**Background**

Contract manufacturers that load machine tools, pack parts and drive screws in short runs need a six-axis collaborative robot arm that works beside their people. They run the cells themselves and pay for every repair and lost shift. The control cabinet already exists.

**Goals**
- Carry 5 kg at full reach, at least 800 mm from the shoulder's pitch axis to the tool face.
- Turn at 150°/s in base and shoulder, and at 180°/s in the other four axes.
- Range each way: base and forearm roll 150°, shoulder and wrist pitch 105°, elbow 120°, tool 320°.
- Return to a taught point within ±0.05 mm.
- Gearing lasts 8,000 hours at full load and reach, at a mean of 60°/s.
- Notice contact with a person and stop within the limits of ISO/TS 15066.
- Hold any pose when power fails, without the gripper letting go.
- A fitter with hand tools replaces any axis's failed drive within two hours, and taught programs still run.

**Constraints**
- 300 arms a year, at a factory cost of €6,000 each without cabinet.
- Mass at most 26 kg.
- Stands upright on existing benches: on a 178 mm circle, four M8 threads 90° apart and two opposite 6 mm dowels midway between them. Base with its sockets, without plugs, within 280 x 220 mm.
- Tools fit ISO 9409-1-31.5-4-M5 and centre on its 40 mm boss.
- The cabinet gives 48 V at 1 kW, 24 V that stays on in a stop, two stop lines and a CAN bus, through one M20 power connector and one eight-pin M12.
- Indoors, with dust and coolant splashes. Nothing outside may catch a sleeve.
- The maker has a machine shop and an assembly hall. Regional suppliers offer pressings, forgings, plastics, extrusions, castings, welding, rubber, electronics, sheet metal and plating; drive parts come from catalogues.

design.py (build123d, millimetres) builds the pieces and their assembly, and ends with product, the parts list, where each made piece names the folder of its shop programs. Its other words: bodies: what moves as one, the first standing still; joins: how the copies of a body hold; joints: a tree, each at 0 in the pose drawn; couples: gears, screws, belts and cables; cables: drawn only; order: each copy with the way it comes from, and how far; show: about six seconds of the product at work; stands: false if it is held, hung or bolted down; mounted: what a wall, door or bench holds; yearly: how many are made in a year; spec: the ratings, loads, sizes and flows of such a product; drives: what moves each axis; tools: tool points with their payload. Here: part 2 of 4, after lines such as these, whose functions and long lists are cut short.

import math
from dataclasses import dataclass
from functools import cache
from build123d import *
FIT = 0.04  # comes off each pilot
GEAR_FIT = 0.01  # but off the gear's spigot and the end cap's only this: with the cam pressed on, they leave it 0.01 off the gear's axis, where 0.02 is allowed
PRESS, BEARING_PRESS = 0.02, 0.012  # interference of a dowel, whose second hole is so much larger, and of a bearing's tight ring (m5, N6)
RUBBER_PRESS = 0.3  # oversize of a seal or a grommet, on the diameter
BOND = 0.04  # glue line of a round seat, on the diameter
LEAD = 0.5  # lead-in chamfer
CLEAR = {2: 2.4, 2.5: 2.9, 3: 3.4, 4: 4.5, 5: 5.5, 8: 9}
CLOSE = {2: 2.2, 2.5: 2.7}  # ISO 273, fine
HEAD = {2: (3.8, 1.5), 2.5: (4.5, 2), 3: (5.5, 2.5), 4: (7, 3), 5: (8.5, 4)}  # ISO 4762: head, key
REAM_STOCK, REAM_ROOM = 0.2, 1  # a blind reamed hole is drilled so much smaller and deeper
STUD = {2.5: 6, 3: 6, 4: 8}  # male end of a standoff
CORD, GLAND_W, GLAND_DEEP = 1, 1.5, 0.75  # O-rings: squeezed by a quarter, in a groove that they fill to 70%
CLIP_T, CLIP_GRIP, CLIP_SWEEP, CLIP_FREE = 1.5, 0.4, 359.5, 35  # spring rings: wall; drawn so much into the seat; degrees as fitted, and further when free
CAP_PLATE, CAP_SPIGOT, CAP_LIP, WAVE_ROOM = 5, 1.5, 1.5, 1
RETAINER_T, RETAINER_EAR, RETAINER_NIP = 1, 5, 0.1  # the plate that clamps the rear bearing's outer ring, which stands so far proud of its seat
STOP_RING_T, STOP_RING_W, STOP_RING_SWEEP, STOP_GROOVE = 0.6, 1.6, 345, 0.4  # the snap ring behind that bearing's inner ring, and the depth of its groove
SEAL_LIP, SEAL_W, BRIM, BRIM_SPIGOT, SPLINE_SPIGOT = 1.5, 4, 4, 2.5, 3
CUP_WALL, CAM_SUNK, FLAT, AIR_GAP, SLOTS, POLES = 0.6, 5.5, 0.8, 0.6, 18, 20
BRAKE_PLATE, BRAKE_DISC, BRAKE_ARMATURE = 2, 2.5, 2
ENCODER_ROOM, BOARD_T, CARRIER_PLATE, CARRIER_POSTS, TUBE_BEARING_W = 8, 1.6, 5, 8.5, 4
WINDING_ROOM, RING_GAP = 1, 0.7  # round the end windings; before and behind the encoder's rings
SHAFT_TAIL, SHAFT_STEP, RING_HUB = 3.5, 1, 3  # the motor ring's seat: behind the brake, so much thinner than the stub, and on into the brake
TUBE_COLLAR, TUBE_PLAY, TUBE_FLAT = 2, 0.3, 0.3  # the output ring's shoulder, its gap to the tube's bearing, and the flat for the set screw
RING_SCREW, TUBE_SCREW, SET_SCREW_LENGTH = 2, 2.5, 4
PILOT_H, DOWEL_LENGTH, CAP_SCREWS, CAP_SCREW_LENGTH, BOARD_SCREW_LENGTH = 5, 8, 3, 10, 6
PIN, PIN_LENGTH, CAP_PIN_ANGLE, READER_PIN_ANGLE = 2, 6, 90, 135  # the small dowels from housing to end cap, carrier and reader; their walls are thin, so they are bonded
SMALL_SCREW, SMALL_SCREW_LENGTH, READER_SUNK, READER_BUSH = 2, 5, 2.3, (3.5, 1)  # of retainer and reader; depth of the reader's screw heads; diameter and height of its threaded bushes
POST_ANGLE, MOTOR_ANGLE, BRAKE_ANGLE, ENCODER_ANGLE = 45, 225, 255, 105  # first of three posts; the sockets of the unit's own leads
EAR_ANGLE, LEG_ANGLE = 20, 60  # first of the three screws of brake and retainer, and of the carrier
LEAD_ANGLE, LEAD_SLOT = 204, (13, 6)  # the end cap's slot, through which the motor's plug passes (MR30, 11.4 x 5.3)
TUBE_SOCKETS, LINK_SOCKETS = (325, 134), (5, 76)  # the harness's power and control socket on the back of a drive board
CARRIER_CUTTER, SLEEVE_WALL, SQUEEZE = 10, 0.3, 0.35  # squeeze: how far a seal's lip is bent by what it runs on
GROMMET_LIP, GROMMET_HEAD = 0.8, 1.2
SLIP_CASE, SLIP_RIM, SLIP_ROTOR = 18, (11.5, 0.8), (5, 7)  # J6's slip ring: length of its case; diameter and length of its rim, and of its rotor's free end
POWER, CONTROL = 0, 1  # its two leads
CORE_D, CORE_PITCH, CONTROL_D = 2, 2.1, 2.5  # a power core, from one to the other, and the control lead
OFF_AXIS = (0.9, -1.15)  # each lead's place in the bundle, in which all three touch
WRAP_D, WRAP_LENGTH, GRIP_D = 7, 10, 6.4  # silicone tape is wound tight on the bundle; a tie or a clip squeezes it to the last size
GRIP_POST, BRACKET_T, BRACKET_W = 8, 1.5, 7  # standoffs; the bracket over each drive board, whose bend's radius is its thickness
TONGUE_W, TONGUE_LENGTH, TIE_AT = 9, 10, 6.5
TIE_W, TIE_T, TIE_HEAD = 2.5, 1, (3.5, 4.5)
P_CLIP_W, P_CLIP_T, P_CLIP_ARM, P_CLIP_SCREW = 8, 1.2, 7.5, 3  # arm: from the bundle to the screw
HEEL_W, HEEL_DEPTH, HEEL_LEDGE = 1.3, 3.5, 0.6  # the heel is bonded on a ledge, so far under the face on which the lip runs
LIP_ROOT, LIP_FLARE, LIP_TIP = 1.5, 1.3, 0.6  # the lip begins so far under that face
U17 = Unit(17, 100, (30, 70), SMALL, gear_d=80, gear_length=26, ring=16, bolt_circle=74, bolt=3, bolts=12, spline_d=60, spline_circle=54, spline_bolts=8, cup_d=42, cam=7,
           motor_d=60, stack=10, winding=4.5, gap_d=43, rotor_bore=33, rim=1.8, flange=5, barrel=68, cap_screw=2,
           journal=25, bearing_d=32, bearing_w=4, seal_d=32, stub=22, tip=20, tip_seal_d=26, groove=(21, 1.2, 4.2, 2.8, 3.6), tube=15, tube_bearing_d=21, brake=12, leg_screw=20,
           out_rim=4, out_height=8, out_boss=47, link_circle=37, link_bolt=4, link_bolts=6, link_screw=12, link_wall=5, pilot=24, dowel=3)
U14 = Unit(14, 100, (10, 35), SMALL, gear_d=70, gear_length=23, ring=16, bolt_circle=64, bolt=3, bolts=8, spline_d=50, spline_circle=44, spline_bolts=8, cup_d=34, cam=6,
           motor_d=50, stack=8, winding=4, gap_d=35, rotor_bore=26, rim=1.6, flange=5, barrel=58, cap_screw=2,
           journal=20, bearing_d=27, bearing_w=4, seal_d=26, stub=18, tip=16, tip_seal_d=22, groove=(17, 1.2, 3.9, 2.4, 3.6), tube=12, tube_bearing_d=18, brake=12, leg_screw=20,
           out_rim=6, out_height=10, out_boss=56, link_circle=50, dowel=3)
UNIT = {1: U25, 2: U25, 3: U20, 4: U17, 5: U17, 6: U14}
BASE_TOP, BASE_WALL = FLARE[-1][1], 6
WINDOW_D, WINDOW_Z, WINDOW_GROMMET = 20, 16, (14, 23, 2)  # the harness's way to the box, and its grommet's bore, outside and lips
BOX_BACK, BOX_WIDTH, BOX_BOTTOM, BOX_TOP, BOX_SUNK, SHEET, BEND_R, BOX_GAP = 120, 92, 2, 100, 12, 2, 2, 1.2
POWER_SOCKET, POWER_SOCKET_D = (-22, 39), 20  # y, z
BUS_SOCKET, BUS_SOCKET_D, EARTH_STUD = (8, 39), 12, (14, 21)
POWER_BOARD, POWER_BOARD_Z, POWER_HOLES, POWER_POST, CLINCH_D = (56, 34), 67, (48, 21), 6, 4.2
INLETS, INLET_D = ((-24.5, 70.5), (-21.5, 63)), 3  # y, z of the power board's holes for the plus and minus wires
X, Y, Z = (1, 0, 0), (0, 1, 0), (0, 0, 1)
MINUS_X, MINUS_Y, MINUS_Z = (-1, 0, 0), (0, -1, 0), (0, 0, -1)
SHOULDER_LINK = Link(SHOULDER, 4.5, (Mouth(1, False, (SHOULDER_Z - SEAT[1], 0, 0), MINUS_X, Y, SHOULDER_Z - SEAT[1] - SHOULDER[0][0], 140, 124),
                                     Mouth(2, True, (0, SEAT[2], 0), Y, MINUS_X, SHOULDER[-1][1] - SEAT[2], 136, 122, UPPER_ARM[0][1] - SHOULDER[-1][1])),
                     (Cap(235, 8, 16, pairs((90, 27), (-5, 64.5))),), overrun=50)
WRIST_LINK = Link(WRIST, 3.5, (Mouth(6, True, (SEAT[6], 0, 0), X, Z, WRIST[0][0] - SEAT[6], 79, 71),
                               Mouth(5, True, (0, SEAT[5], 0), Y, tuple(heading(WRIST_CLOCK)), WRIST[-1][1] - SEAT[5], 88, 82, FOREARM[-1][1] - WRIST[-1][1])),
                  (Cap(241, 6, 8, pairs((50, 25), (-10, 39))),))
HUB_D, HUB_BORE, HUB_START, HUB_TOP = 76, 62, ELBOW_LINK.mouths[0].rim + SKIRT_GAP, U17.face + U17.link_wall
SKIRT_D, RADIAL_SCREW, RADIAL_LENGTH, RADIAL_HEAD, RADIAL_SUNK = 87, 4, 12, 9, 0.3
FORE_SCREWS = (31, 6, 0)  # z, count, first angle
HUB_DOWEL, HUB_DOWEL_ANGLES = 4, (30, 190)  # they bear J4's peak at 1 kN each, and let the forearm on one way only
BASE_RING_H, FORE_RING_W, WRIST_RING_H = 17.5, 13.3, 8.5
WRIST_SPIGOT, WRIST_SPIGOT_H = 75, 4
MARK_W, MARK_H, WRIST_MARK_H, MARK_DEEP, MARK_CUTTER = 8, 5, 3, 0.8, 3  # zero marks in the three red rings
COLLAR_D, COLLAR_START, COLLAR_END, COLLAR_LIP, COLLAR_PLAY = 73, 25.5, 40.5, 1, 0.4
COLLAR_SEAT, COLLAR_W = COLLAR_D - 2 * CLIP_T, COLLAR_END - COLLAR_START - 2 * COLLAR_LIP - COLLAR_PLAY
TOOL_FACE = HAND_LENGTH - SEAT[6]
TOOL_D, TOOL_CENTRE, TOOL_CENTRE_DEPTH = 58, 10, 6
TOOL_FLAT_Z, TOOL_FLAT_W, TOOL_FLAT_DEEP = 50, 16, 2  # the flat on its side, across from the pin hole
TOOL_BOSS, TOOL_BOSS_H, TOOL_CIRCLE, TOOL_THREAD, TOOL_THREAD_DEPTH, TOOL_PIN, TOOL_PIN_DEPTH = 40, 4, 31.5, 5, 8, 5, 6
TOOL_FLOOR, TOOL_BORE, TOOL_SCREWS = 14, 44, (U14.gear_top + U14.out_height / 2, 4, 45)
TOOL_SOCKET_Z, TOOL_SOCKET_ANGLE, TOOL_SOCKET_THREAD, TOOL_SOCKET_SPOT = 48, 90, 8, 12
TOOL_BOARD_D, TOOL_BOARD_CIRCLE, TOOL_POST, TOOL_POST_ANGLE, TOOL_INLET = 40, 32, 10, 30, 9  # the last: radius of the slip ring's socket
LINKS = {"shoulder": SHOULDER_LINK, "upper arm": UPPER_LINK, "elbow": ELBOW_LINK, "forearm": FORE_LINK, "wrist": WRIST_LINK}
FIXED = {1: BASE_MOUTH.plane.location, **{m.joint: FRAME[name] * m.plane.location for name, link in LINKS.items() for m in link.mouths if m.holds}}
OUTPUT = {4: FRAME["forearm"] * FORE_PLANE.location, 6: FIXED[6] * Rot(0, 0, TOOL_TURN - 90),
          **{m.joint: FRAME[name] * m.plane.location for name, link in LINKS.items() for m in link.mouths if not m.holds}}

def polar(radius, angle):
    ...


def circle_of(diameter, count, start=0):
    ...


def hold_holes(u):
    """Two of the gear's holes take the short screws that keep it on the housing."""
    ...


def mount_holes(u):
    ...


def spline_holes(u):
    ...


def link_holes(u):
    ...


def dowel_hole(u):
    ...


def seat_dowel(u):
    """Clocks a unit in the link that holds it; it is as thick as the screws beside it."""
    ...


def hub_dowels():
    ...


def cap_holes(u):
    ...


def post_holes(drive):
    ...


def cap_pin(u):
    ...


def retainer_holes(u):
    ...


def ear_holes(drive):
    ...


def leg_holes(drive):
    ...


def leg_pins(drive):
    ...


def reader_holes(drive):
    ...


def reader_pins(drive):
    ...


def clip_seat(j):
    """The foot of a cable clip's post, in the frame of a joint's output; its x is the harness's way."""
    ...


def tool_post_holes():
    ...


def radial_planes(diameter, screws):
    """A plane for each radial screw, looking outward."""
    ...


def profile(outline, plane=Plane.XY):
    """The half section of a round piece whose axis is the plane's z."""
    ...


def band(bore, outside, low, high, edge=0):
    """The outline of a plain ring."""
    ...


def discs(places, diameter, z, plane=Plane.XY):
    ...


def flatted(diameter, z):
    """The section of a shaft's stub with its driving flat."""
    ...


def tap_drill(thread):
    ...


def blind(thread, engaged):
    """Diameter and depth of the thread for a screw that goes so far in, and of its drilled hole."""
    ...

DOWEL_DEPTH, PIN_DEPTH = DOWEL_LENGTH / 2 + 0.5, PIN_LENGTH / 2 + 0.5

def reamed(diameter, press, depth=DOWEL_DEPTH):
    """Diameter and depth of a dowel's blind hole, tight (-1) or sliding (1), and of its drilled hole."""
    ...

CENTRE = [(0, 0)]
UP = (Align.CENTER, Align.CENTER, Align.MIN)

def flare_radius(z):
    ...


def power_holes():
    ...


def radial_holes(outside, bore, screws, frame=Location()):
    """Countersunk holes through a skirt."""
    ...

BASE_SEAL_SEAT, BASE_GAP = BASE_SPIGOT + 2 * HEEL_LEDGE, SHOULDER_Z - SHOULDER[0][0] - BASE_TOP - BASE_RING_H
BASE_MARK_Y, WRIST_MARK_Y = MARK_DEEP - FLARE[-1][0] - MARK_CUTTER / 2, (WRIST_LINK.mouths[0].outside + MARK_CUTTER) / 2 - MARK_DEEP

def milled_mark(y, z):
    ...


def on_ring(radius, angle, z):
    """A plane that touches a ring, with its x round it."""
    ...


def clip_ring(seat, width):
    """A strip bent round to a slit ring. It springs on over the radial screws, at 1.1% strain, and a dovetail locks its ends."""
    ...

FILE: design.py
def ring_mark(plane):
    """The forearm ring's zero mark, with its middle on the ring's edge."""
    with BuildSketch(plane) as mark:
        RectangleRounded(MARK_W, 2 * MARK_H, MARK_CUTTER / 2)
    return mark.sketch


def make_forearm_ring():
    with BuildPart() as ring:
        add(clip_ring(SKIRT_D, FORE_RING_W))
        extrude(ring_mark(on_ring(SKIRT_D / 2, 180, FORE_RING_W)), 2 * CLIP_T, both=True, mode=Mode.SUBTRACT)
    return ring.part


def make_collar():
    return clip_ring(COLLAR_SEAT, COLLAR_W)


def wrist_ring_outline():
    return band(WRIST_SPIGOT + 2 * BOND, WRIST_LINK.mouths[0].outside, 0, WRIST_RING_H, 0.3)


def make_wrist_ring():
    with BuildPart() as ring:
        revolve(profile(wrist_ring_outline()), Axis.Z)
        extrude(milled_mark(WRIST_MARK_Y, WRIST_RING_H), -WRIST_MARK_H, mode=Mode.SUBTRACT)
    return ring.part


# For each joint: the diameter of its lip ring's seat, and z of the bare, machined face on which the greased lip runs
GAP_SEALS = {1: (BASE_SEAL_SEAT, SHOULDER_LINK.mouths[0].rim), 6: (WRIST_SPIGOT + 2 * BOND, COLLAR_START),
             **{m.joint: (m.seal_seat, m.rim + m.gap) for link in LINKS.values() for m in link.mouths if m.gap}}


def gap_seal_outline(j):
    """From under the heel up round the lip, with that face on z = 0. The lip leans outward; J6's stands on the wrist's spigot, and leans in under the tool flange."""
    outside = GAP_SEALS[j][0] - BOND
    root, way, depth = (outside - 2 * HEEL_W, -1, COLLAR_START - WRIST_LINK.mouths[0].rim - WRIST_SPIGOT_H) if j == 6 else (outside, 1, HEEL_DEPTH)
    section = [(-HEEL_W, -depth), (0, -depth), (0, -LIP_ROOT), (LIP_FLARE, SQUEEZE - LIP_TIP), (LIP_FLARE - LIP_TIP, SQUEEZE), (-HEEL_W, -LIP_ROOT)]
    return [(root + 2 * way * r, z) for r, z in section]


def make_gap_seal(j):
    """Keeps splashes and dust out of a joint. Its lip is drawn free"""
    with BuildPart() as seal:
        revolve(profile(gap_seal_outline(j)), Axis.Z)
    return seal.part


def hub_outline():
    return [(HUB_BORE, HUB_START, 0.3), (HUB_D - FIT, HUB_START, 0.3), (HUB_D - FIT, HUB_TOP, LEAD), (U17.pilot, HUB_TOP, LEAD), (U17.pilot, U17.face, LEAD), (HUB_BORE, U17.face)]


def make_forearm_hub():
    with BuildPart() as hub:
        revolve(profile(hub_outline()), Axis.Z)
        extrude(discs(link_holes(U17), CLEAR[U17.link_bolt], U17.face), U17.link_wall, mode=Mode.SUBTRACT)
        extrude(discs([dowel_hole(U17)], U17.dowel + PRESS, U17.face), U17.link_wall, mode=Mode.SUBTRACT)
        for diameter, depth in reamed(HUB_DOWEL, -1):
            extrude(discs(hub_dowels(), diameter, HUB_TOP), -depth, mode=Mode.SUBTRACT)
        for plane in radial_planes(HUB_D, FORE_SCREWS):
            extrude(discs(CENTRE, RADIAL_SCREW, 0, plane), (HUB_BORE - HUB_D) / 2 - 1, mode=Mode.SUBTRACT)
    return hub.part


def tool_flange_outline():
    boss, step, floor, recess = TOOL_BOSS - FIT / 2, TOOL_FACE - TOOL_BOSS_H, TOOL_FACE - TOOL_FLOOR, TOOL_FACE - TOOL_CENTRE_DEPTH
    return [(U14.out_boss, COLLAR_START, LEAD), (COLLAR_D, COLLAR_START, 0.3), (COLLAR_D, COLLAR_END, 0.4), (TOOL_D, COLLAR_END), (TOOL_D, step, 1), (boss, step), (boss, TOOL_FACE, LEAD),
            (TOOL_CENTRE, TOOL_FACE, LEAD), (TOOL_CENTRE, recess), (0, recess), (0, floor), (TOOL_BORE, floor), (TOOL_BORE, U14.face, 0.3), (U14.out_boss, U14.face)]


COLLAR_GROOVE = (COLLAR_SEAT, COLLAR_START + COLLAR_LIP, COLLAR_END - COLLAR_LIP)  # diameter and flanks
TOOL_SOCKET_PLANE = Plane((*polar(TOOL_D / 2 - 0.8, TOOL_SOCKET_ANGLE), TOOL_SOCKET_Z), z_dir=(*polar(1, TOOL_SOCKET_ANGLE), 0))
TOOL_FLAT_PLANE = Plane((TOOL_FLAT_DEEP - TOOL_D / 2, 0, TOOL_FLAT_Z), x_dir=Z, z_dir=MINUS_X)
TOOL_SOCKET_WALL = TOOL_SOCKET_PLANE.origin.Y - TOOL_BORE / 2


def tool_holes():
    return circle_of(TOOL_CIRCLE, 4, 45)


def make_tool_flange():
    """Its skirt slides over J6's output flange, and its shoulder onto the dowel there; the radial screws lie under the collar."""
    with BuildPart() as flange:
        revolve(profile(tool_flange_outline()), Axis.Z)
        revolve(profile(band(COLLAR_SEAT, COLLAR_D, *COLLAR_GROOVE[1:])), Axis.Z, mode=Mode.SUBTRACT)
        add(radial_holes(COLLAR_SEAT, U14.out_boss, TOOL_SCREWS), mode=Mode.SUBTRACT)
        for diameter, depth in reamed(U14.dowel, 1):
            extrude(discs([dowel_hole(U14)], diameter, U14.face), depth, mode=Mode.SUBTRACT)
        extrude(discs(tool_holes(), TOOL_THREAD, TOOL_FACE), -TOOL_THREAD_DEPTH, mode=Mode.SUBTRACT)
        extrude(discs(tool_holes(), tap_drill(TOOL_THREAD), TOOL_FACE), -TOOL_THREAD_DEPTH - 2.5, mode=Mode.SUBTRACT)
        extrude(discs([(TOOL_CIRCLE / 2, 0)], TOOL_PIN, TOOL_FACE), -TOOL_PIN_DEPTH, mode=Mode.SUBTRACT)
        extrude(discs([(TOOL_CIRCLE / 2, 0)], TOOL_PIN - REAM_STOCK, TOOL_FACE), -TOOL_PIN_DEPTH - REAM_ROOM, mode=Mode.SUBTRACT)
        extrude(discs(CENTRE, TOOL_SOCKET_SPOT, 0, TOOL_SOCKET_PLANE), 2, mode=Mode.SUBTRACT)
        extrude(discs(CENTRE, TOOL_SOCKET_THREAD, 0, TOOL_SOCKET_PLANE), -TOOL_SOCKET_WALL - 1, mode=Mode.SUBTRACT)
        with BuildSketch(TOOL_FLAT_PLANE):
            Rectangle(TOOL_FLAT_W, TOOL_D)
        extrude(amount=TOOL_FLAT_DEEP + 1, mode=Mode.SUBTRACT)
    return flange.part


# ================================================================ made pieces of a joint unit
def housing_outline(u):
    nose, coils, spigot = u.bearing_d + 5, u.motor_d - 2 * u.rim - 0.4 + 2 * WINDING_ROOM, u.flange + BRIM_SPIGOT
    return [(u.motor_d + BOND, u.barrel_end, 0.3), (u.barrel - FIT, u.barrel_end, 0.3), (u.barrel - FIT, 0), (u.gear_d, 0, 0.3), (u.gear_d, u.flange, 0.3),
            (u.brim_bore - GEAR_FIT, u.flange), (u.brim_bore - GEAR_FIT, spigot, 0.3), (nose, spigot), (nose, u.nose, 0.3), (u.seal_d, u.nose, 0.3), (u.seal_d, u.seal),
            (u.lip_d, u.seal), (u.lip_d, u.wave_seat), (u.bearing_d, u.wave_seat), (u.bearing_d, 0, 0.3), (coils, 0), (coils, u.stack_front), (u.motor_d + BOND, u.stack_front)]


def cap_thread(u):
    """Depth of the end cap's threads in the barrel, and of their drilled holes."""
    depth = CAP_SCREW_LENGTH - CAP_PLATE + 1.5
    return depth, depth + 1.5


def brim_gland(u):
    """Mean diameter of the O-ring's groove under the flexspline's brim, inside its screws."""
    return u.brim_bore + 3


def make_motor_housing(u):
    with BuildPart() as housing:
        revolve(profile(housing_outline(u)), Axis.Z)
        revolve(profile(band(brim_gland(u) - GLAND_W, brim_gland(u) + GLAND_W, u.flange - GLAND_DEEP, u.flange)), Axis.Z, mode=Mode.SUBTRACT)
        extrude(discs(mount_holes(u), CLEAR[u.bolt], 0), u.flange, mode=Mode.SUBTRACT)
        extrude(discs(hold_holes(u), u.bolt, 0), u.flange, mode=Mode.SUBTRACT)
        extrude(discs([seat_dowel(u)], u.bolt - PRESS, 0), u.flange, mode=Mode.SUBTRACT)
        for diameter, depth in zip((u.cap_screw, tap_drill(u.cap_screw)), cap_thread(u)):
            extrude(discs(cap_holes(u), diameter, u.barrel_end), depth, mode=Mode.SUBTRACT)
        for diameter, depth in reamed(PIN, 1, PIN_DEPTH):
            extrude(discs([cap_pin(u)], diameter, u.barrel_end), depth, mode=Mode.SUBTRACT)
    return housing.part


def groove(u):
    """Diameter, lower and upper flank of the circlip's groove (DIN 471)."""
    return u.groove[0], u.cam_top, u.cam_top + u.groove[1] + 0.1


def stop_groove(u):
    """The same for the ring behind the rear bearing; the upper flank lies under the bearing."""
    return u.journal - 2 * STOP_GROOVE, u.rear_bearing - STOP_RING_T, u.rear_bearing + 0.2


def shaft_outline(u):
    stub, journal, shoulder, seat, rear = u.stub - FIT, u.journal + BEARING_PRESS, u.journal + 2, u.rotor_bore - BOND, u.retainer
    tail, collar, cam, cam_seat = stub - SHAFT_STEP, u.stack_front + 2, u.cam_top - u.cam, u.stub + BEARING_PRESS
    return [(u.shaft_bore, u.shaft_back), (tail, u.shaft_back, 0.3), (tail, u.ring_seat), (stub, u.ring_seat), (stub, u.journal_back), (journal, u.journal_back, 0.3), (journal, rear), (shoulder, rear),
            (shoulder, u.stack_back), (seat, u.stack_back, LEAD), (seat, u.stack_front), (u.rotor_bore + 3, u.stack_front), (u.rotor_bore + 3, collar), (shoulder, collar),
            (shoulder, 0), (journal, 0), (journal, cam, LEAD), (cam_seat, cam), (cam_seat, u.stub_end, 0.3), (u.tip, u.stub_end), (u.tip, u.shaft_front, LEAD), (u.shaft_bore, u.shaft_front)]


def shaft_flats(u):
    """From and to of the flats that drive the motor ring with the brake's disc, and the wave generator."""
    return (u.shaft_back, u.cap_back - 1), (u.cam_top - u.cam, u.stub_end)


def make_rotor_shaft(u):
    """Its front end, with the tracks of both seals, is induction hardened to 56 HRC; tracks, journals and the cam's seat are then ground in one set-up."""
    with BuildPart() as shaft:
        revolve(profile(shaft_outline(u)), Axis.Z)
        for diameter, low, high in (groove(u), stop_groove(u)):
            revolve(profile(band(diameter, u.journal + 1, low, high)), Axis.Z, mode=Mode.SUBTRACT)
        for start, end in shaft_flats(u):
            with Locations(((u.stub - FIT) / 2 - FLAT + 2, 0, start)):
                Box(4, u.stub, end - start, align=UP, mode=Mode.SUBTRACT)
    return shaft.part


def end_cap_outline(u):
    """The retainer lies on a boss, or with a narrow bearing in a recess."""
    boss, top, pilot, spigot = u.retainer_circle + RETAINER_EAR + 0.5, u.retainer - RETAINER_NIP, u.motor_d + BOND - GEAR_FIT, u.barrel_end + CAP_SPIGOT
    return [(u.lip_d, u.cap_back, 0.3), (u.barrel - 0.1, u.cap_back, 0.2), (u.barrel - 0.1, u.barrel_end), (pilot, u.barrel_end), (pilot, spigot, 0.3), (boss, spigot), (boss, top),
            (u.bearing_d, top, 0.3), (u.bearing_d, u.rear_bearing), (u.lip_d, u.rear_bearing)]


def lead_slot(drive, z, length, width):
    """A slot across the radius, where the motor's lead leaves the end cap."""
    with BuildSketch(Plane.XY.offset(z)) as slot:
        with PolarLocations(drive.lead_r, 1, LEAD_ANGLE):
            SlotOverall(length, width, rotation=90)
    return slot.sketch


RETAINER_THREAD = blind(SMALL_SCREW, SMALL_SCREW_LENGTH - RETAINER_T)[0][1]


def make_end_cap(u):
    top = u.retainer - RETAINER_NIP
    with BuildPart() as cap:
        revolve(profile(end_cap_outline(u)), Axis.Z)
        extrude(discs(cap_holes(u), CLOSE[u.cap_screw], u.cap_back), CAP_PLATE + CAP_SPIGOT, mode=Mode.SUBTRACT)
        extrude(discs([cap_pin(u)], PIN + PRESS, u.cap_back), CAP_PLATE, mode=Mode.SUBTRACT)
        extrude(discs(ear_holes(u.drive) + leg_holes(u.drive), u.drive.post, u.cap_back), CAP_PLATE + CAP_SPIGOT, mode=Mode.SUBTRACT)
        for diameter, depth in reamed(PIN, 1, PIN_DEPTH):
            extrude(discs(leg_pins(u.drive), diameter, u.cap_back), depth, mode=Mode.SUBTRACT)
        extrude(discs(retainer_holes(u), SMALL_SCREW, top), -RETAINER_THREAD, mode=Mode.SUBTRACT)
        extrude(discs(retainer_holes(u), tap_drill(SMALL_SCREW), top), u.cap_back - top, mode=Mode.SUBTRACT)
        extrude(lead_slot(u.drive, u.cap_back, *LEAD_SLOT), CAP_PLATE + CAP_SPIGOT, mode=Mode.SUBTRACT)
    return cap.part


def make_retainer(u):
    """With the end cap's lip, the shaft's shoulder and the stop ring, it locates the shaft both ways against the gear's thrust: 170 N at J2's peak."""
    with BuildPart() as retainer:
        with BuildSketch():
            Circle(u.bearing_d / 2 + 1.5)
            for x, y in retainer_holes(u):
                SlotCenterPoint((x / 2, y / 2), (x, y), RETAINER_EAR)
            Circle(u.lip_d / 2, mode=Mode.SUBTRACT)
        extrude(amount=RETAINER_T)
        extrude(discs(retainer_holes(u), CLEAR[SMALL_SCREW], 0), RETAINER_T, mode=Mode.SUBTRACT)
    return retainer.part


def carrier_outline(u):
    back, seat, bore, posts, cup = u.carrier - CARRIER_PLATE, u.carrier - TUBE_BEARING_W, u.tube_bearing_d - BEARING_PRESS, u.drive.post_circle - 6, u.drive.brake_d + 1
    return [(bore, u.carrier, 0.3), (cup, u.carrier), (cup, u.cap_back, 0.3), (u.drive.board_d, u.cap_back), (u.drive.board_d, u.board), (posts, u.board), (posts, back),
            (u.tube_bearing_d - 2, back), (u.tube_bearing_d - 2, seat), (bore, seat)]


def carrier_slots(drive, after):
    """Radius, first angle and sweep of three slots, each from beside a hole at this angle to beside the next post."""
    radius = (drive.plate_d + CARRIER_CUTTER) / 2
    spare = round(math.degrees((CARRIER_CUTTER / 2 + drive.post + 0.7) / radius))
    return [(radius, after + 120 * k + spare, POST_ANGLE + 120 - after - 2 * spare) for k in range(3)]


def slot_run_out(drive):
    """The radius to which both ends of a slot run straight out, so that legs and posts have blunt edges."""
    return (drive.board_d + CARRIER_CUTTER) / 2 + 1


def slots(drive, after, z):
    with BuildSketch(Plane.XY.offset(z)) as pattern:
        for radius, start, sweep in carrier_slots(drive, after):
            SlotArc(Edge.make_circle(radius, start_angle=start, end_angle=start + sweep), CARRIER_CUTTER)
            for angle in (start, start + sweep):
                with Locations(Rot(0, 0, angle) * Pos(radius, 0)):
                    Rectangle(slot_run_out(drive) - radius, CARRIER_CUTTER, align=(Align.MIN, Align.CENTER))
    return pattern.sketch


def post_threads(drive):
    return blind(drive.post, BOARD_SCREW_LENGTH - BOARD_T)


def make_carrier(u):
    """Stands over the brake on three legs, dowelled and screwed to the end cap. It holds the centre tube's bearing and, on two more dowels, the reader.
    The drive board has posts and screws of its own, so that it is changed without touching the joint's zero."""
    drive = u.drive
    with BuildPart() as carrier:
        revolve(profile(carrier_outline(u)), Axis.Z)
        extrude(slots(drive, POST_ANGLE, u.board), u.leg_seat - u.board, mode=Mode.SUBTRACT)
        extrude(slots(drive, LEG_ANGLE, u.leg_seat), u.cap_back - u.leg_seat, mode=Mode.SUBTRACT)
        extrude(discs(leg_holes(drive), CLEAR[drive.post], u.leg_seat), u.cap_back - u.leg_seat, mode=Mode.SUBTRACT)
        for diameter, depth in reamed(PIN, 1, PIN_DEPTH):
            extrude(discs(leg_pins(drive), diameter, u.cap_back), -depth, mode=Mode.SUBTRACT)
        for diameter, depth in post_threads(drive):
            extrude(discs(post_holes(drive), diameter, u.board), depth, mode=Mode.SUBTRACT)
        extrude(discs(reader_pins(drive), PIN + PRESS, u.carrier), -CARRIER_PLATE, mode=Mode.SUBTRACT)
        extrude(discs(reader_holes(drive), CLEAR[SMALL_SCREW], u.carrier), -CARRIER_PLATE, mode=Mode.SUBTRACT)
        extrude(discs(reader_holes(drive), counterbore(SMALL_SCREW), u.carrier - CARRIER_PLATE), READER_SUNK, mode=Mode.SUBTRACT)
    return carrier.part


BRACKET_BEND = GRIP_D / 2 + 2 * BRACKET_T  # x at which the bend begins


def bracket_holes(drive):
    return [polar(drive.post_circle / 2, angle) for angle in (60, -60)]


def bracket_bar(drive):
    """The flat of the bracket: a bar over two posts, and a neck toward the axis."""
    (x, y), _ = bracket_holes(drive)
    with BuildSketch() as bar:
        SlotCenterPoint((x, 0), (x, y), BRACKET_W)
        with Locations((BRACKET_BEND, 0)):
            Rectangle(x - BRACKET_BEND, TONGUE_W, align=(Align.MIN, Align.CENTER))
        fillet(bar.vertices().filter_by(lambda corner: abs(corner.Y) < TONGUE_W and corner.X > BRACKET_BEND + 1), BRACKET_T)
        with Locations(*bracket_holes(drive)):
            Circle(CLEAR[drive.post] / 2, mode=Mode.SUBTRACT)
    return bar.sketch


def bracket_tongue(plane):
    """It runs along the plane's x from the end of the bend; the tie lies in its waist."""
    with BuildSketch(plane) as tongue:
        Rectangle(TONGUE_LENGTH - 2 * BRACKET_T, TONGUE_W, align=(Align.MIN, Align.CENTER))
        with Locations((TIE_AT - 2 * BRACKET_T, 0)), GridLocations(0, GRIP_D + TONGUE_W, 1, 2):
            Rectangle(TIE_W + 0.3, TONGUE_W, mode=Mode.SUBTRACT)
    return tongue.sketch


def make_cable_bracket(drive):
    """Its tongue is bent toward the drive board, and lies along the harness. It leads the harness's pull and twist into the carrier's posts."""
    with BuildPart() as bracket:
        extrude(bracket_bar(drive), BRACKET_T)
        revolve(bracket.faces().sort_by(Axis.X)[0], Axis((BRACKET_BEND, 0, 2 * BRACKET_T), Y), 90)
        extrude(bracket_tongue(Plane((GRIP_D / 2, 0, 2 * BRACKET_T), x_dir=Z, z_dir=X)), BRACKET_T)
    return bracket.part


def output_flange_outline(u):
    under, seal, bore, spigot, rim = u.gear_top - SPLINE_SPIGOT, u.tip_seal + SEAL_W, u.tube + FIT, u.spline_bore - FIT, u.gear_top + u.out_rim
    if u.pilot:
        outside = [(u.spline_d, u.gear_top, 0.3), (u.spline_d, rim, 0.3), (u.out_boss, rim), (u.out_boss, u.face, 0.3)]
    else:  # the tool flange slides over its rim
        outside = [(u.out_boss - FIT, u.gear_top, 0.3), (u.out_boss - FIT, u.face, LEAD)]
    return [(u.tip_seal_d, under, LEAD), (spigot, under, 0.4), (spigot, u.gear_top), *outside, (u.hub - FIT, u.face), (u.hub - FIT, u.flange_top, LEAD),
            (u.tube - 2, u.flange_top, 0.3), (u.tube - 2, u.tube_front), (bore, u.tube_front), (bore, seal, 0.3), (u.tip_seal_d, seal)]


def spigot_gland(u):
    """Diameter and flanks of the O-ring's groove in the output flange's spigot."""
    return u.spline_bore - 2 * GLAND_DEEP, u.gear_top - GLAND_W, u.gear_top


def flange_threads(u):
    """Diameters and depths of the holes for the link's screws, or for the tool board's posts."""
    return blind(u.link_bolt, u.link_screw - u.link_wall) if u.pilot else blind(2.5, STUD[2.5])


TOOL_SCREW_THREADS = blind(RADIAL_SCREW, RADIAL_LENGTH + RADIAL_SUNK - (COLLAR_SEAT - U14.out_boss) / 2)


def tube_screw(u):
    """z, count and angle of the set screw that holds the centre tube."""
    return u.face + PILOT_H / 2, 1, 180


def counterbore(thread):
    return HEAD[thread][0] + 0.5


def make_output_flange(u):
    """The lid of the gear's grease room: all its holes inside the O-ring are blind."""
    root, low, high = spigot_gland(u)
    with BuildPart() as flange:
        revolve(profile(output_flange_outline(u)), Axis.Z)
        revolve(profile(band(root, u.spline_bore, low, high)), Axis.Z, mode=Mode.SUBTRACT)
        extrude(discs(spline_holes(u), CLEAR[u.bolt], u.gear_top), u.out_rim, mode=Mode.SUBTRACT)
        for diameter, depth in flange_threads(u):
            extrude(discs(link_holes(u) if u.pilot else tool_post_holes(), diameter, u.face), -depth, mode=Mode.SUBTRACT)
        for diameter, depth in reamed(u.dowel, -1):
            extrude(discs([dowel_hole(u)], diameter, u.face), -depth, mode=Mode.SUBTRACT)
        extrude(discs(CENTRE, TUBE_SCREW, 0, *radial_planes(u.hub, tube_screw(u))), (u.tube - u.hub) / 2 - 1, mode=Mode.SUBTRACT)
        if not u.pilot:
            extrude(discs(spline_holes(u), counterbore(u.bolt), u.face), u.out_rim - u.out_height, mode=Mode.SUBTRACT)
            for plane in radial_planes(u.out_boss, TOOL_SCREWS):
                for diameter, depth in TOOL_SCREW_THREADS:
                    extrude(discs(CENTRE, diameter, 0, plane), -depth, mode=Mode.SUBTRACT)
    return flange.part


def ring_face(u):
    """z of the two encoder rings' magnetic tracks."""
    return u.reader + 1 + RING_GAP


def tube_outline(u):
    collar, low = u.tube + TUBE_COLLAR, u.carrier + TUBE_PLAY
    return [(u.tube - 2, u.tube_back, 0.3), (u.tube, u.tube_back, 0.3), (u.tube, low), (collar, low), (collar, ring_face(u)), (u.tube, ring_face(u)),
            (u.tube, u.tube_front, 0.3), (u.tube - 2, u.tube_front, 0.3)]


def make_centre_tube(u):
    """The output ring is bonded against its collar. With the set screw slack, the two draw out backward, and free the output flange."""
    with BuildPart() as tube:
        revolve(profile(tube_outline(u)), Axis.Z)
        with Locations((TUBE_FLAT - u.tube / 2 - 1, 0, u.face)):
            Box(2, u.tube, PILOT_H, align=UP, mode=Mode.SUBTRACT)
    return tube.part


# Boards have their underside on z = 0. A drive board's top looks away from the motor, so its y runs against the unit's.
def drive_board_holes(drive):
    return [(x, -y) for x, y in post_holes(drive)]


def make_drive_board(drive):
    with BuildPart() as board:
        revolve(profile(band(drive.board_bore, drive.board_d, 0, BOARD_T)), Axis.Z)
        extrude(discs(drive_board_holes(drive), drive.post + 0.2, 0), BOARD_T, mode=Mode.SUBTRACT)
    return board.part


def power_board_holes():
    return [(y, z - POWER_BOARD_Z) for y, z in power_holes()]


def make_power_board():
    with BuildPart() as board:
        Box(*POWER_BOARD, BOARD_T, align=UP)
        extrude(discs(power_board_holes(), 3.2, 0), BOARD_T, mode=Mode.SUBTRACT)
        extrude(discs([(-y, z - POWER_BOARD_Z) for y, z in INLETS], INLET_D, 0), BOARD_T, mode=Mode.SUBTRACT)
    return board.part


def make_tool_board():
    with BuildPart() as board:
        Cylinder(TOOL_BOARD_D / 2, BOARD_T, align=UP)
        extrude(discs(tool_post_holes(), 2.7, 0), BOARD_T, mode=Mode.SUBTRACT)
    return board.part


# ================================================================ bought units
def make_round(outline):
    with BuildPart() as piece:
        revolve(profile(outline), Axis.Z)
    return piece.part


def race(u):
    """Diameter of the gap between the output bearing's rings, height of its rollers, and the size of their groove."""
    return u.spline_d + 0.5, u.flange + BRIM + (u.ring - BRIM) / 2 - 1, 2.2


def make_flexspline(u):
    """Drawn round and without teeth, like the cam in it and the spline round it"""
    brim, outside = u.flange + BRIM, u.cup_d + 2 * CUP_WALL
    with BuildPart() as cup:
        revolve(profile([(u.brim_bore, u.flange, 0.3), (u.gear_d, u.flange), (u.gear_d, brim), (outside, brim, 0.5), (outside, u.cam_top), (u.cup_d, u.cam_top),
                         (u.cup_d, brim - CUP_WALL, 0.8), (u.brim_bore, brim - CUP_WALL)]), Axis.Z)
        extrude(discs(mount_holes(u) + hold_holes(u), CLEAR[u.bolt], u.flange), BRIM, mode=Mode.SUBTRACT)
    return cup.part


def make_outer_race(u):
    gap, z, v = race(u)
    low, seal = u.flange + BRIM, u.ring_top - 3
    with BuildPart() as ring:
        revolve(profile([(gap, low), (u.gear_d, low), (u.gear_d, u.ring_top, 0.4), (gap + 5, u.ring_top), (gap + 5, seal), (gap, seal), (gap, z + v), (gap + 2 * v, z), (gap, z - v)]), Axis.Z)
        extrude(discs(mount_holes(u) + hold_holes(u), CLEAR[u.bolt], low), u.ring, mode=Mode.SUBTRACT)
    return ring.part


def make_inner_race(u):
    """With its crossed rollers, drawn as one ridge."""
    gap, z, v = race(u)
    low, top, outside = u.flange + BRIM + 1, u.ring_top + 0.5, gap - 0.1
    return make_round([(u.cup_d + 7, low), (outside, low), (outside, z - v), (outside + 2 * v, z), (outside, z + v), (outside, top), (u.cup_d + 7, top)])


def make_output_seal(u):
    gap, low = race(u)[0], u.ring_top - 3
    lip = gap - 0.1 - 2 * SQUEEZE
    return make_round([(gap + 5, low), (gap + 5, u.ring_top), (gap + 1.5, u.ring_top), (lip, low + 1), (lip, low + 0.4), (gap + 2.5, u.ring_top - 1), (gap + 3.6, u.ring_top - 1), (gap + 3.6, low)])


def spline_thread(u):
    return u.gear_length - u.ring - 0.5


def make_circular_spline(u):
    low, teeth, neck, recess = u.ring_top + 0.5, u.cup_d + 2 * CUP_WALL + 0.2, u.cam_top - u.cam, u.gear_top - SPLINE_SPIGOT - 0.3
    with BuildPart() as spline:
        revolve(profile([(teeth, neck), (u.cup_d + 7, neck), (u.cup_d + 7, low), (u.spline_d, low), (u.spline_d, u.gear_top, 0.3),
                         (u.spline_bore, u.gear_top, 0.3), (u.spline_bore, recess), (teeth, recess)]), Axis.Z)
        extrude(discs(spline_holes(u), u.bolt, u.gear_top), -spline_thread(u), mode=Mode.SUBTRACT)
    return spline.part


def make_wave_generator(u):
    """The cam with its thin bearing; its bore has a flat."""
    low, outside = u.cam_top - u.cam, u.cup_d - 0.2
    with BuildPart() as cam:
        revolve(profile(band(0, outside, low, u.cam_top)), Axis.Z)
        for z in (low, u.cam_top - 0.6):
            revolve(profile(band(outside - 5, outside - 1.6, z, z + 0.6)), Axis.Z, mode=Mode.SUBTRACT)
        extrude(flatted(u.stub, low), u.cam, mode=Mode.SUBTRACT)
    return cam.part


def make_circlip(u):
    """DIN 471, with its gap toward -y."""
    diameter, thickness, lug, width, gap = u.groove
    inner, across = diameter / 2, gap / 2 + 2
    with BuildPart() as clip:
        with BuildSketch() as flat:
            with Locations((0, 0.2 * width)):
                Circle(inner + 0.8 * width)
            with Locations((-across, -0.6 * inner), (across, -0.6 * inner)):
                Rectangle(4, inner + lug, align=(Align.CENTER, Align.MAX))
            Circle(inner + lug, mode=Mode.INTERSECT)
            Circle(inner, mode=Mode.SUBTRACT)
            Rectangle(gap, inner + 2 * lug, align=(Align.CENTER, Align.MAX), mode=Mode.SUBTRACT)
            fillet(flat.vertices(), 0.15 * width)
            down = math.sqrt((inner + lug - 2) ** 2 - across**2)
            with Locations((-across, -down), (across, -down)):
                Circle(1, mode=Mode.SUBTRACT)
        extrude(amount=thickness)
    return clip.part


def make_stator(u):
    with BuildPart() as stack:
        revolve(profile(band(u.gap_d, u.motor_d, u.stack_back, u.stack_front)), Axis.Z)
        with Locations((0, 0, u.stack_back)), PolarLocations(u.gap_d / 2, SLOTS):
            Box(2.4, 1.2, u.stack, align=UP, mode=Mode.SUBTRACT)
    return stack.part


def make_windings(u):
    inside, outside, edge = u.gap_d + 2.6, u.motor_d - 2 * u.rim - 0.4, 0.3 * u.winding
    with BuildPart() as coils:
        for face, tip in ((u.stack_front, u.stack_front + u.winding), (u.stack_back, u.stack_back - u.winding)):
            revolve(profile([(inside, face), (outside, face), (outside, tip, edge), (inside, tip, edge)]), Axis.Z)
    return coils.part


def make_rotor(u):
    outside = u.gap_d - 2 * AIR_GAP
    with BuildPart() as rotor:
        revolve(profile(band(u.rotor_bore, outside, u.stack_back, u.stack_front)), Axis.Z)
        with Locations((0, 0, u.stack_back)), PolarLocations(outside / 2, POLES):
            Box(3, 0.6, u.stack, align=UP, mode=Mode.SUBTRACT)  # between the magnets
    return rotor.part


def make_brake_body(u):
    """Friction plate with three ears, guide pins, armature and coil."""
    drive, plate = u.drive, u.cap_back - BRAKE_PLATE
    armature = plate - BRAKE_DISC - 0.2
    coil = armature - BRAKE_ARMATURE
    with BuildPart() as body:
        with BuildSketch(Plane.XY.offset(plate)):
            Circle(drive.brake_d / 2)
            for x, y in ear_holes(drive):
                SlotCenterPoint((x / 2, y / 2), (x, y), 2 * drive.post + 1)
            Circle((u.stub + 5) / 2, mode=Mode.SUBTRACT)
            with Locations(*ear_holes(drive)):
                Circle(CLEAR[drive.post] / 2, mode=Mode.SUBTRACT)
        extrude(amount=BRAKE_PLATE)
        extrude(discs(circle_of(drive.brake_d - 5, 3, EAR_ANGLE), 3, plate), coil - plate - 0.5)
        revolve(profile(band(u.stub + 5, drive.brake_d - 1, coil, armature)), Axis.Z)
        revolve(profile(band(u.stub + 5, drive.brake_d, u.brake_back, coil - 0.2, 0.3)), Axis.Z)
    return body.part


def make_brake_disc(u):
    """It floats on the shaft's flat, between the friction plate and the armature."""
    low = u.cap_back - BRAKE_PLATE - BRAKE_DISC - 0.1
    with BuildPart() as disc:
        extrude(discs(CENTRE, u.drive.brake_d - 9, low), BRAKE_DISC)
        extrude(flatted(u.stub, low), BRAKE_DISC, mode=Mode.SUBTRACT)
    return disc.part

def ring_screw_plane(u, radius):
    """On the axis of the motor ring's set screw, looking outward."""
    return Plane((radius, 0, u.shaft_back + 1.5), z_dir=X)


def make_motor_ring(u):
    """Its hub stops on the shaft's shoulder, and its set screw bears on the flat."""
    bore, hub, outside, web = u.stub - SHAFT_STEP, u.stub + 3.5, u.stub + 14, u.brake_back - 0.5
    with BuildPart() as ring:
        revolve(profile([(bore, u.ring_seat, 0.2), (hub, u.ring_seat), (hub, web), (outside, web), (outside, ring_face(u)), (u.stub + 5, ring_face(u)), (u.stub + 5, u.shaft_back), (bore, u.shaft_back)]), Axis.Z)
        extrude(discs(CENTRE, RING_SCREW, 0, ring_screw_plane(u, 0)), outside, mode=Mode.SUBTRACT)
    return ring.part


def make_output_ring(u):
    return make_round(band(u.tube + BOND, u.stub + 4, ring_face(u), u.shaft_back - RING_GAP, 0.3))


def make_encoder_reader(u):
    """Two dowels place it, and three screws from behind draw its threaded bushes down."""
    drive, (bush, height) = u.drive, READER_BUSH
    with BuildPart() as reader:
        revolve(profile(band(u.tube_bearing_d - 2, drive.plate_d, u.carrier, u.reader)), Axis.Z)
        extrude(discs(reader_pins(drive), PIN + PRESS, u.carrier), BOARD_T, mode=Mode.SUBTRACT)
        extrude(discs(reader_holes(drive), bush, u.reader), height)
        extrude(discs(reader_holes(drive), SMALL_SCREW, u.carrier), BOARD_T + height, mode=Mode.SUBTRACT)
        with Locations((0, 0, u.reader)):
            for radius, start in ((u.stub / 2 + 4.8, 0), (u.stub / 2 + 0.5, 90)):  # sensor chips
                with PolarLocations(radius, 2, start):
                    Box(2.5, 4, 1, align=UP)
    return reader.part


def ball_track(bore, outside, width, play=0):
    """The row of balls, drawn as one ridge on the inner ring."""
    land, ball = bore + 0.4 * (outside - bore) + play, 0.15 * (outside - bore)
    return [(land, 0), (land, width / 2 - ball), (land + 2 * ball, width / 2), (land, width / 2 + ball), (land, width)]


def make_inner_ring(bore, outside, width):
    return make_round([(bore, 0, 0.3), *ball_track(bore, outside, width), (bore, width, 0.3)])


def make_outer_ring(bore, outside, width):
    return make_round([(outside, 0, 0.3), *ball_track(bore, outside, width, 0.06), (outside, width, 0.3)])


def make_lip_seal(shaft, bore):
    """Its lip and its open side look toward -z, and face the grease."""
    outside, lip = bore + RUBBER_PRESS, shaft - 2 * SQUEEZE
    return make_round([(outside, 0, 0.3), (outside, SEAL_W), (shaft + 1.5, SEAL_W), (lip, 1.8), (lip, 1.2), (shaft + 2.5, 2.8), (bore - 2, 2.8), (bore - 2, 0)])


def o_ring_bores(u):
    return brim_gland(u) - CORD, u.spline_bore - 2 * CORD


def make_o_ring(bore):
    with BuildPart() as ring:
        Torus((bore + CORD) / 2, CORD / 2)
    return ring.part


def sleeve_length(u):
    return u.flange_top - u.tube_back + 2


def make_cable_bush(u):
    """Lines the centre tube and the flange, and stands proud at both ends. The harness lies loose in it."""
    return make_round(band(u.tube - 2 - 2 * SLEEVE_WALL, u.tube - 2 - BOND, 0, sleeve_length(u)))


def make_lead_grommet(u):
    with BuildPart() as grommet:
        extrude(lead_slot(u.drive, u.cap_back, *(size + RUBBER_PRESS for size in LEAD_SLOT)), CAP_PLATE)
        extrude(lead_slot(u.drive, u.cap_back, 3 * u.drive.lead_d, u.drive.lead_d), CAP_PLATE, mode=Mode.SUBTRACT)
    return grommet.part


def make_board_grommet(u):
    """Slit. It holds the rotor of J6's slip ring; its bore is drawn as that widens it."""
    waist, lips, back = u.drive.board_bore + RUBBER_PRESS, u.drive.board_bore + 2 * GROMMET_LIP, BOARD_T + GROMMET_HEAD
    return make_round([(SLIP_ROTOR[0], -GROMMET_HEAD), (lips, -GROMMET_HEAD, 0.6), (lips, 0), (waist, 0), (waist, BOARD_T), (lips, BOARD_T), (lips, back, 0.6), (SLIP_ROTOR[0], back)])


def make_cable_wrap():
    """Self-fusing tape, stretched round the two power cores and the control lead. Its outside is drawn free."""
    cores, control = [(OFF_AXIS[POWER], side * CORE_PITCH / 2) for side in (-1, 1)], (OFF_AXIS[CONTROL], 0)
    with BuildPart() as wrap:
        with BuildSketch():
            Circle(WRAP_D / 2)
            with BuildSketch(mode=Mode.SUBTRACT):
                Polygon(*cores, control, align=None)
                offset(amount=CORE_D / 2)
                with Locations(control):
                    Circle(CONTROL_D / 2)
        extrude(amount=WRAP_LENGTH / 2, both=True)
    return wrap.part


def make_cable_tie():
    """Drawn tight round the wrap and the bracket's tongue, with its tail cut off."""
    radius, (height, width) = GRIP_D / 2, TIE_HEAD
    with BuildSketch() as held:
        Circle(radius)
        Rectangle(radius + BRACKET_T, GRIP_D, align=(Align.MIN, Align.CENTER))
    with BuildPart() as tie:
        with BuildSketch():
            offset(held.sketch, TIE_T)
            add(held.sketch, mode=Mode.SUBTRACT)
        extrude(amount=TIE_W / 2, both=True)
        with Locations((-radius - (TIE_T + height) / 2, 0)):
            Box(height, width, width)
    return tie.part


def make_cable_clip():
    """A P-clip, as its screw draws it shut; the harness runs along x."""
    outside = GRIP_D / 2 + P_CLIP_T
    with BuildPart() as clip:
        with BuildSketch(Plane.YZ):
            with Locations((-P_CLIP_ARM, 0)):
                Rectangle(P_CLIP_ARM + P_CLIP_W / 2, 2 * P_CLIP_T, align=Align.MIN)
            with Locations((-P_CLIP_ARM, outside)):
                Circle(outside)
                Circle(GRIP_D / 2, mode=Mode.SUBTRACT)
        extrude(amount=P_CLIP_W / 2, both=True)
        extrude(discs(CENTRE, CLEAR[P_CLIP_SCREW], 0), 2 * P_CLIP_T, mode=Mode.SUBTRACT)
    return clip.part


def slip_rotor_outline(play=0):
    """Its rings are drawn as one barrel; the tube's end lies on z = 0."""
    stem, barrel = SLIP_ROTOR[0] + play, SLIP_ROTOR[0] + 2 + play
    return [(stem, 1 - play), (barrel, 1 - play), (barrel, SLIP_CASE - 4 + play), (0, SLIP_CASE - 4 + play)]


def make_slip_ring_rotor():
    return make_round([(0, -SLIP_ROTOR[1]), (SLIP_ROTOR[0], -SLIP_ROTOR[1], 0.3), *slip_rotor_outline()])


def make_slip_ring_case():
    (rim, height), outside, play = SLIP_RIM, U14.tube - 2 - BOND, 0.1
    return make_round([(0, SLIP_CASE), (outside, SLIP_CASE, 0.3), (outside, 0), (rim, 0), (rim, -height), (SLIP_ROTOR[0] + play, -height), *slip_rotor_outline(play)])


def make_window_grommet():
    """Drawn as it lies on the base's flare."""
    bore, outside, lip = WINDOW_GROMMET
    low, high = WINDOW_Z - outside / 2 - 1, WINDOW_Z + outside / 2 + 1
    layer = lambda inner, outer: make_round([(2 * (flare_radius(z) + r), z) for r, z in ((inner, low), (outer, low), (outer, high), (inner, high))])
    tube = lambda diameter: Solid.make_cylinder(diameter / 2, BOX_BACK, Plane((0, 0, WINDOW_Z), z_dir=X))
    groove = layer(-BASE_WALL, 0) - tube(WINDOW_D)
    with BuildPart() as grommet:
        add(layer(-BASE_WALL - lip, lip))
        add(tube(outside), mode=Mode.INTERSECT)
        add([groove, tube(bore)], mode=Mode.SUBTRACT)
    return grommet.part


def make_wave_washer(u):
    """Drawn flat, at its fitted height"""
    return make_round(band(u.bearing_d - 3.2, u.bearing_d - 0.2, 0, WAVE_ROOM))


def make_stop_ring(u):
    bore = stop_groove(u)[0]
    with BuildPart() as ring:
        revolve(profile(band(bore, bore + 2 * STOP_RING_W, 0, STOP_RING_T)), Axis.Z, STOP_RING_SWEEP)
    return ring.part


def make_screw(thread, length):
    """ISO 4762"""
    head, key = HEAD[thread]
    with BuildPart() as screw:
        revolve(profile([(0, -length), (thread, -length, 0.1 * thread), (thread, 0), (head, 0), (head, thread, 0.08 * thread), (0, thread)]), Axis.Z)
        with BuildSketch(Plane.XY.offset(thread)):
            RegularPolygon(key / 2, 6, major_radius=False)
        extrude(amount=-0.55 * thread, mode=Mode.SUBTRACT)
    return screw.part


def make_countersunk_screw():
    """ISO 10642"""
    with BuildPart() as screw:
        revolve(profile([(0, -RADIAL_LENGTH), (RADIAL_SCREW, -RADIAL_LENGTH, 0.4), (RADIAL_SCREW, (RADIAL_SCREW - RADIAL_HEAD) / 2), (RADIAL_HEAD, 0), (0, 0)]), Axis.Z)
        with BuildSketch():
            RegularPolygon(1.25, 6, major_radius=False)
        extrude(amount=-1.8, mode=Mode.SUBTRACT)
    return screw.part


def make_set_screw(thread):
    """ISO 4026"""
    with BuildPart() as screw:
        revolve(profile([(0, -SET_SCREW_LENGTH), (thread, -SET_SCREW_LENGTH, 0.12 * thread), (thread, 0), (0, 0)]), Axis.Z)
        with BuildSketch():
            RegularPolygon({2: 0.9, 2.5: 1.3}[thread] / 2, 6, major_radius=False)
        extrude(amount=-1.5, mode=Mode.SUBTRACT)
    return screw.part


def make_dowel(diameter, length=DOWEL_LENGTH):
    return make_round([(0, 0), (diameter, 0, 0.1 * diameter), (diameter, length, 0.1 * diameter), (0, length)])


def standoff_flats(thread):
    return {2.5: 5, 3: 5.5, 4: 7}[thread]


def make_standoff(thread, length):
    with BuildPart() as post:
        with BuildSketch():
            RegularPolygon(standoff_flats(thread) / 2, 6, major_radius=False, rotation=90)
        extrude(amount=length)
        extrude(discs(CENTRE, thread, 0), -STUD[thread])
        extrude(discs(CENTRE, thread, length), -2 * thread, mode=Mode.SUBTRACT)
    return post.part


def make_nut(thread, flats, height):
    with BuildPart() as nut:
        with BuildSketch():
            RegularPolygon(flats / 2, 6, major_radius=False)
            Circle(thread / 2, mode=Mode.SUBTRACT)
        extrude(amount=height)
    return nut.part


NUT_FLATS, NUT_H, LOCK_NUT_H = 7, 3.2, 5  # M4
TERMINAL_RING, TERMINAL_T, TERMINAL_NECK, TERMINAL_BARREL, TERMINAL_SLEEVE = (4.3, 8.5), 0.8, 7.8, (4, 4.8), (4.9, 10.5)


def make_lock_nut():
    """ISO 10511"""
    with BuildPart() as nut:
        add(make_nut(4, NUT_FLATS, NUT_H))
        revolve(profile([(4, NUT_H), (6.6, NUT_H), (6.6, LOCK_NUT_H, 0.5), (4, LOCK_NUT_H)]), Axis.Z)
    return nut.part


def make_ring_terminal():
    """The wire leaves along +x."""
    (hole, ring), (barrel, length) = TERMINAL_RING, TERMINAL_BARREL
    with BuildPart() as terminal:
        with BuildSketch():
            Circle(ring / 2)
            Rectangle(TERMINAL_NECK - 0.2, 0.85 * barrel, align=(Align.MIN, Align.CENTER))
            Circle(hole / 2, mode=Mode.SUBTRACT)
        extrude(amount=TERMINAL_T)
        with BuildSketch(Plane.YZ.offset(TERMINAL_NECK - 0.8)):
            with Locations((0, barrel / 2)):
                Circle(barrel / 2)
                Circle(barrel / 2 - TERMINAL_T, mode=Mode.SUBTRACT)
        extrude(amount=length)
    return terminal.part


def make_terminal_sleeve():
    (outside, length), barrel = TERMINAL_SLEEVE, TERMINAL_BARREL[0]
    with BuildPart() as sleeve:
        with BuildSketch(Plane.YZ.offset(TERMINAL_NECK)):
            with Locations((0, barrel / 2)):
                Circle(outside / 2)
                Circle(barrel / 2 + 0.03, mode=Mode.SUBTRACT)
        extrude(amount=length)
    return sleeve.part


SOCKET_BODY = 11  # behind the panel's face


def make_power_socket():
    """Brass, with a latch tab; the panel's face lies on z = 0."""
    with BuildPart() as socket:
        revolve(profile([(0, -SOCKET_BODY), (POWER_SOCKET_D, -SOCKET_BODY, 0.6), (POWER_SOCKET_D, 0), (26, 0), (26, 3), (23, 3), (23, 20, 1), (18, 20), (18, 8), (0, 8)]), Axis.Z)
        extrude(discs(circle_of(10, 3, 90), 3, 8), 9)
        with Locations((0, 12.5, 12)):
            Box(8, 3.5, 19, align=UP)
    return socket.part


def make_bus_socket():
    with BuildPart() as socket:
        revolve(profile([(0, -SOCKET_BODY), (BUS_SOCKET_D, -SOCKET_BODY, 0.5), (BUS_SOCKET_D, 0), (17, 0), (17, 3), (14, 3), (14, 12, 0.5), (11, 12), (11, 5), (8, 5), (8, 11), (0, 11)]), Axis.Z)
        extrude(discs(circle_of(5.5, 8), 0.9, 11), -4, mode=Mode.SUBTRACT)
    return socket.part


TOOL_SOCKET_BODY = 5


def make_tool_socket():
    """With its protective cap on."""
    return make_round([(0, -TOOL_SOCKET_BODY), (TOOL_SOCKET_THREAD, -TOOL_SOCKET_BODY, 0.4), (TOOL_SOCKET_THREAD, 0), (11, 0), (11, 2), (10, 2), (10, 3), (11.5, 3), (11.5, 11, 1), (0, 11)])


def make_clinch_standoff():
    return make_round(band(3, CLINCH_D, 0, SHEET + POWER_POST))


def make_ring_nut(thread):
    return make_round(band(thread, thread + 5, 0, 3, 0.4))


# ================================================================ where the pieces lie
FLIP = Rot(180, 0, 0)


def spots(places, z, down=False):
    return [Pos(x, y, z) * (FLIP if down else Location()) for x, y in places]


def board_grip(u):
    """The middle of the wrap behind a drive board; its x looks toward the power socket."""
    return Pos(0, 0, u.bracket + TIE_AT) * Rot(0, 0, TUBE_SOCKETS[POWER])


def link_grip(j):
    """The same for the wrap in a link's clip, in the product: the bundle bends into it from the tube with no twist."""
    tube, clip = Plane(FIXED[j] * board_grip(UNIT[j])), Plane(OUTPUT[j] * clip_seat(j) * Pos(0, -P_CLIP_ARM, GRIP_POST + P_CLIP_T + GRIP_D / 2))
    return Plane(clip.origin, x_dir=tube.x_dir.rotate(Axis((0, 0, 0), clip.y_dir), 90), z_dir=clip.x_dir).location


@cache
def layout(u):
    """For each kind of piece in a unit: the side that it turns with, and the places of its copies."""
    here, posts = [Location()], post_holes(u.drive)
    bearings, tube_bearing = [Pos(0, 0, 0), Pos(0, 0, u.rear_bearing)], [Pos(0, 0, u.carrier - TUBE_BEARING_W)]
    fixed = {**dict.fromkeys(("Motor housing", "Stator", "Windings", "End cap", "Flexspline", "Outer race", "Output seal", "Brake body", "Encoder reader", "Carrier", "Lead grommet"), here),
             "Seat dowel": spots([seat_dowel(u)], -DOWEL_LENGTH / 2), "Shaft seal": spots(CENTRE, u.nose, True), "Brim O-ring": [Pos(0, 0, u.flange - GLAND_DEEP / 2)],
             "Bearing outer ring": bearings, "Wave washer": [Pos(0, 0, u.bearing_w)], "Tube bearing outer ring": tube_bearing,
             "Retainer": [Pos(0, 0, u.retainer)], "Retainer screw": spots(retainer_holes(u), u.retainer + RETAINER_T), "Cap dowel": spots([cap_pin(u)], u.barrel_end - PIN_LENGTH / 2),
             "Cap screw": spots(cap_holes(u), u.cap_back, True), "Gear screw": spots(hold_holes(u), u.ring_top), "Mount screw": spots(mount_holes(u), u.ring_top),
             "Brake screw": spots(ear_holes(u.drive), u.cap_back - BRAKE_PLATE, True),
             "Carrier dowel": spots(leg_pins(u.drive), u.cap_back - PIN_LENGTH / 2), "Carrier screw": spots(leg_holes(u.drive), u.leg_seat, True),
             "Reader dowel": spots(reader_pins(u.drive), u.reader - PIN_LENGTH), "Reader screw": spots(reader_holes(u.drive), u.carrier - CARRIER_PLATE + READER_SUNK, True),
             "Drive board": spots(CENTRE, u.board, True), "Board screw": spots(posts[:1], u.board_back, True) + spots(posts[1:], u.bracket if u.pilot else u.board_back, True)}
    rotor = {**dict.fromkeys(("Rotor shaft", "Rotor", "Wave generator", "Brake disc", "Motor encoder ring"), here), "Bearing inner ring": bearings, "Circlip": [Pos(0, 0, u.cam_top)],
             "Stop ring": [Pos(0, 0, stop_groove(u)[1])], "Ring screw": [ring_screw_plane(u, (u.stub - FIT) / 2 - FLAT + SET_SCREW_LENGTH).location]}
    output = {**dict.fromkeys(("Inner race", "Circular spline", "Output flange", "Centre tube", "Output encoder ring"), here), "Tube bearing inner ring": tube_bearing,
              "Tip seal": [Pos(0, 0, u.tip_seal)], "Flange O-ring": [Pos(0, 0, u.gear_top - GLAND_W / 2)], "Dowel": spots([dowel_hole(u)], u.face - DOWEL_LENGTH / 2),
              "Flange screw": spots(spline_holes(u), u.gear_top + u.out_rim), "Tube screw": [p.location for p in radial_planes(u.tube + 2 * (SET_SCREW_LENGTH - TUBE_FLAT), tube_screw(u))]}
    if u.pilot:
        output |= {"Link screw": spots(link_holes(u), u.face + u.link_wall), "Cable bush": [Pos(0, 0, u.tube_back - 1)]}
        bracket = Pos(0, 0, u.bracket) * Rot(0, 0, POST_ANGLE + 180)
        fixed |= {"Bracket post": spots(posts[1:], u.board_back, True), "Cable bracket": [bracket], "Cable wrap": [board_grip(u)], "Cable tie": [bracket * Pos(0, 0, TIE_AT)]}
    else:
        fixed["Board grommet"] = spots(CENTRE, u.board, True)
        fixed["Slip ring rotor"] = output["Slip ring case"] = [Pos(0, 0, u.tube_back)]
    return {kind: (side, places) for side, kinds in (("fixed", fixed), ("rotor", rotor), ("output", output)) for kind, places in kinds.items()}
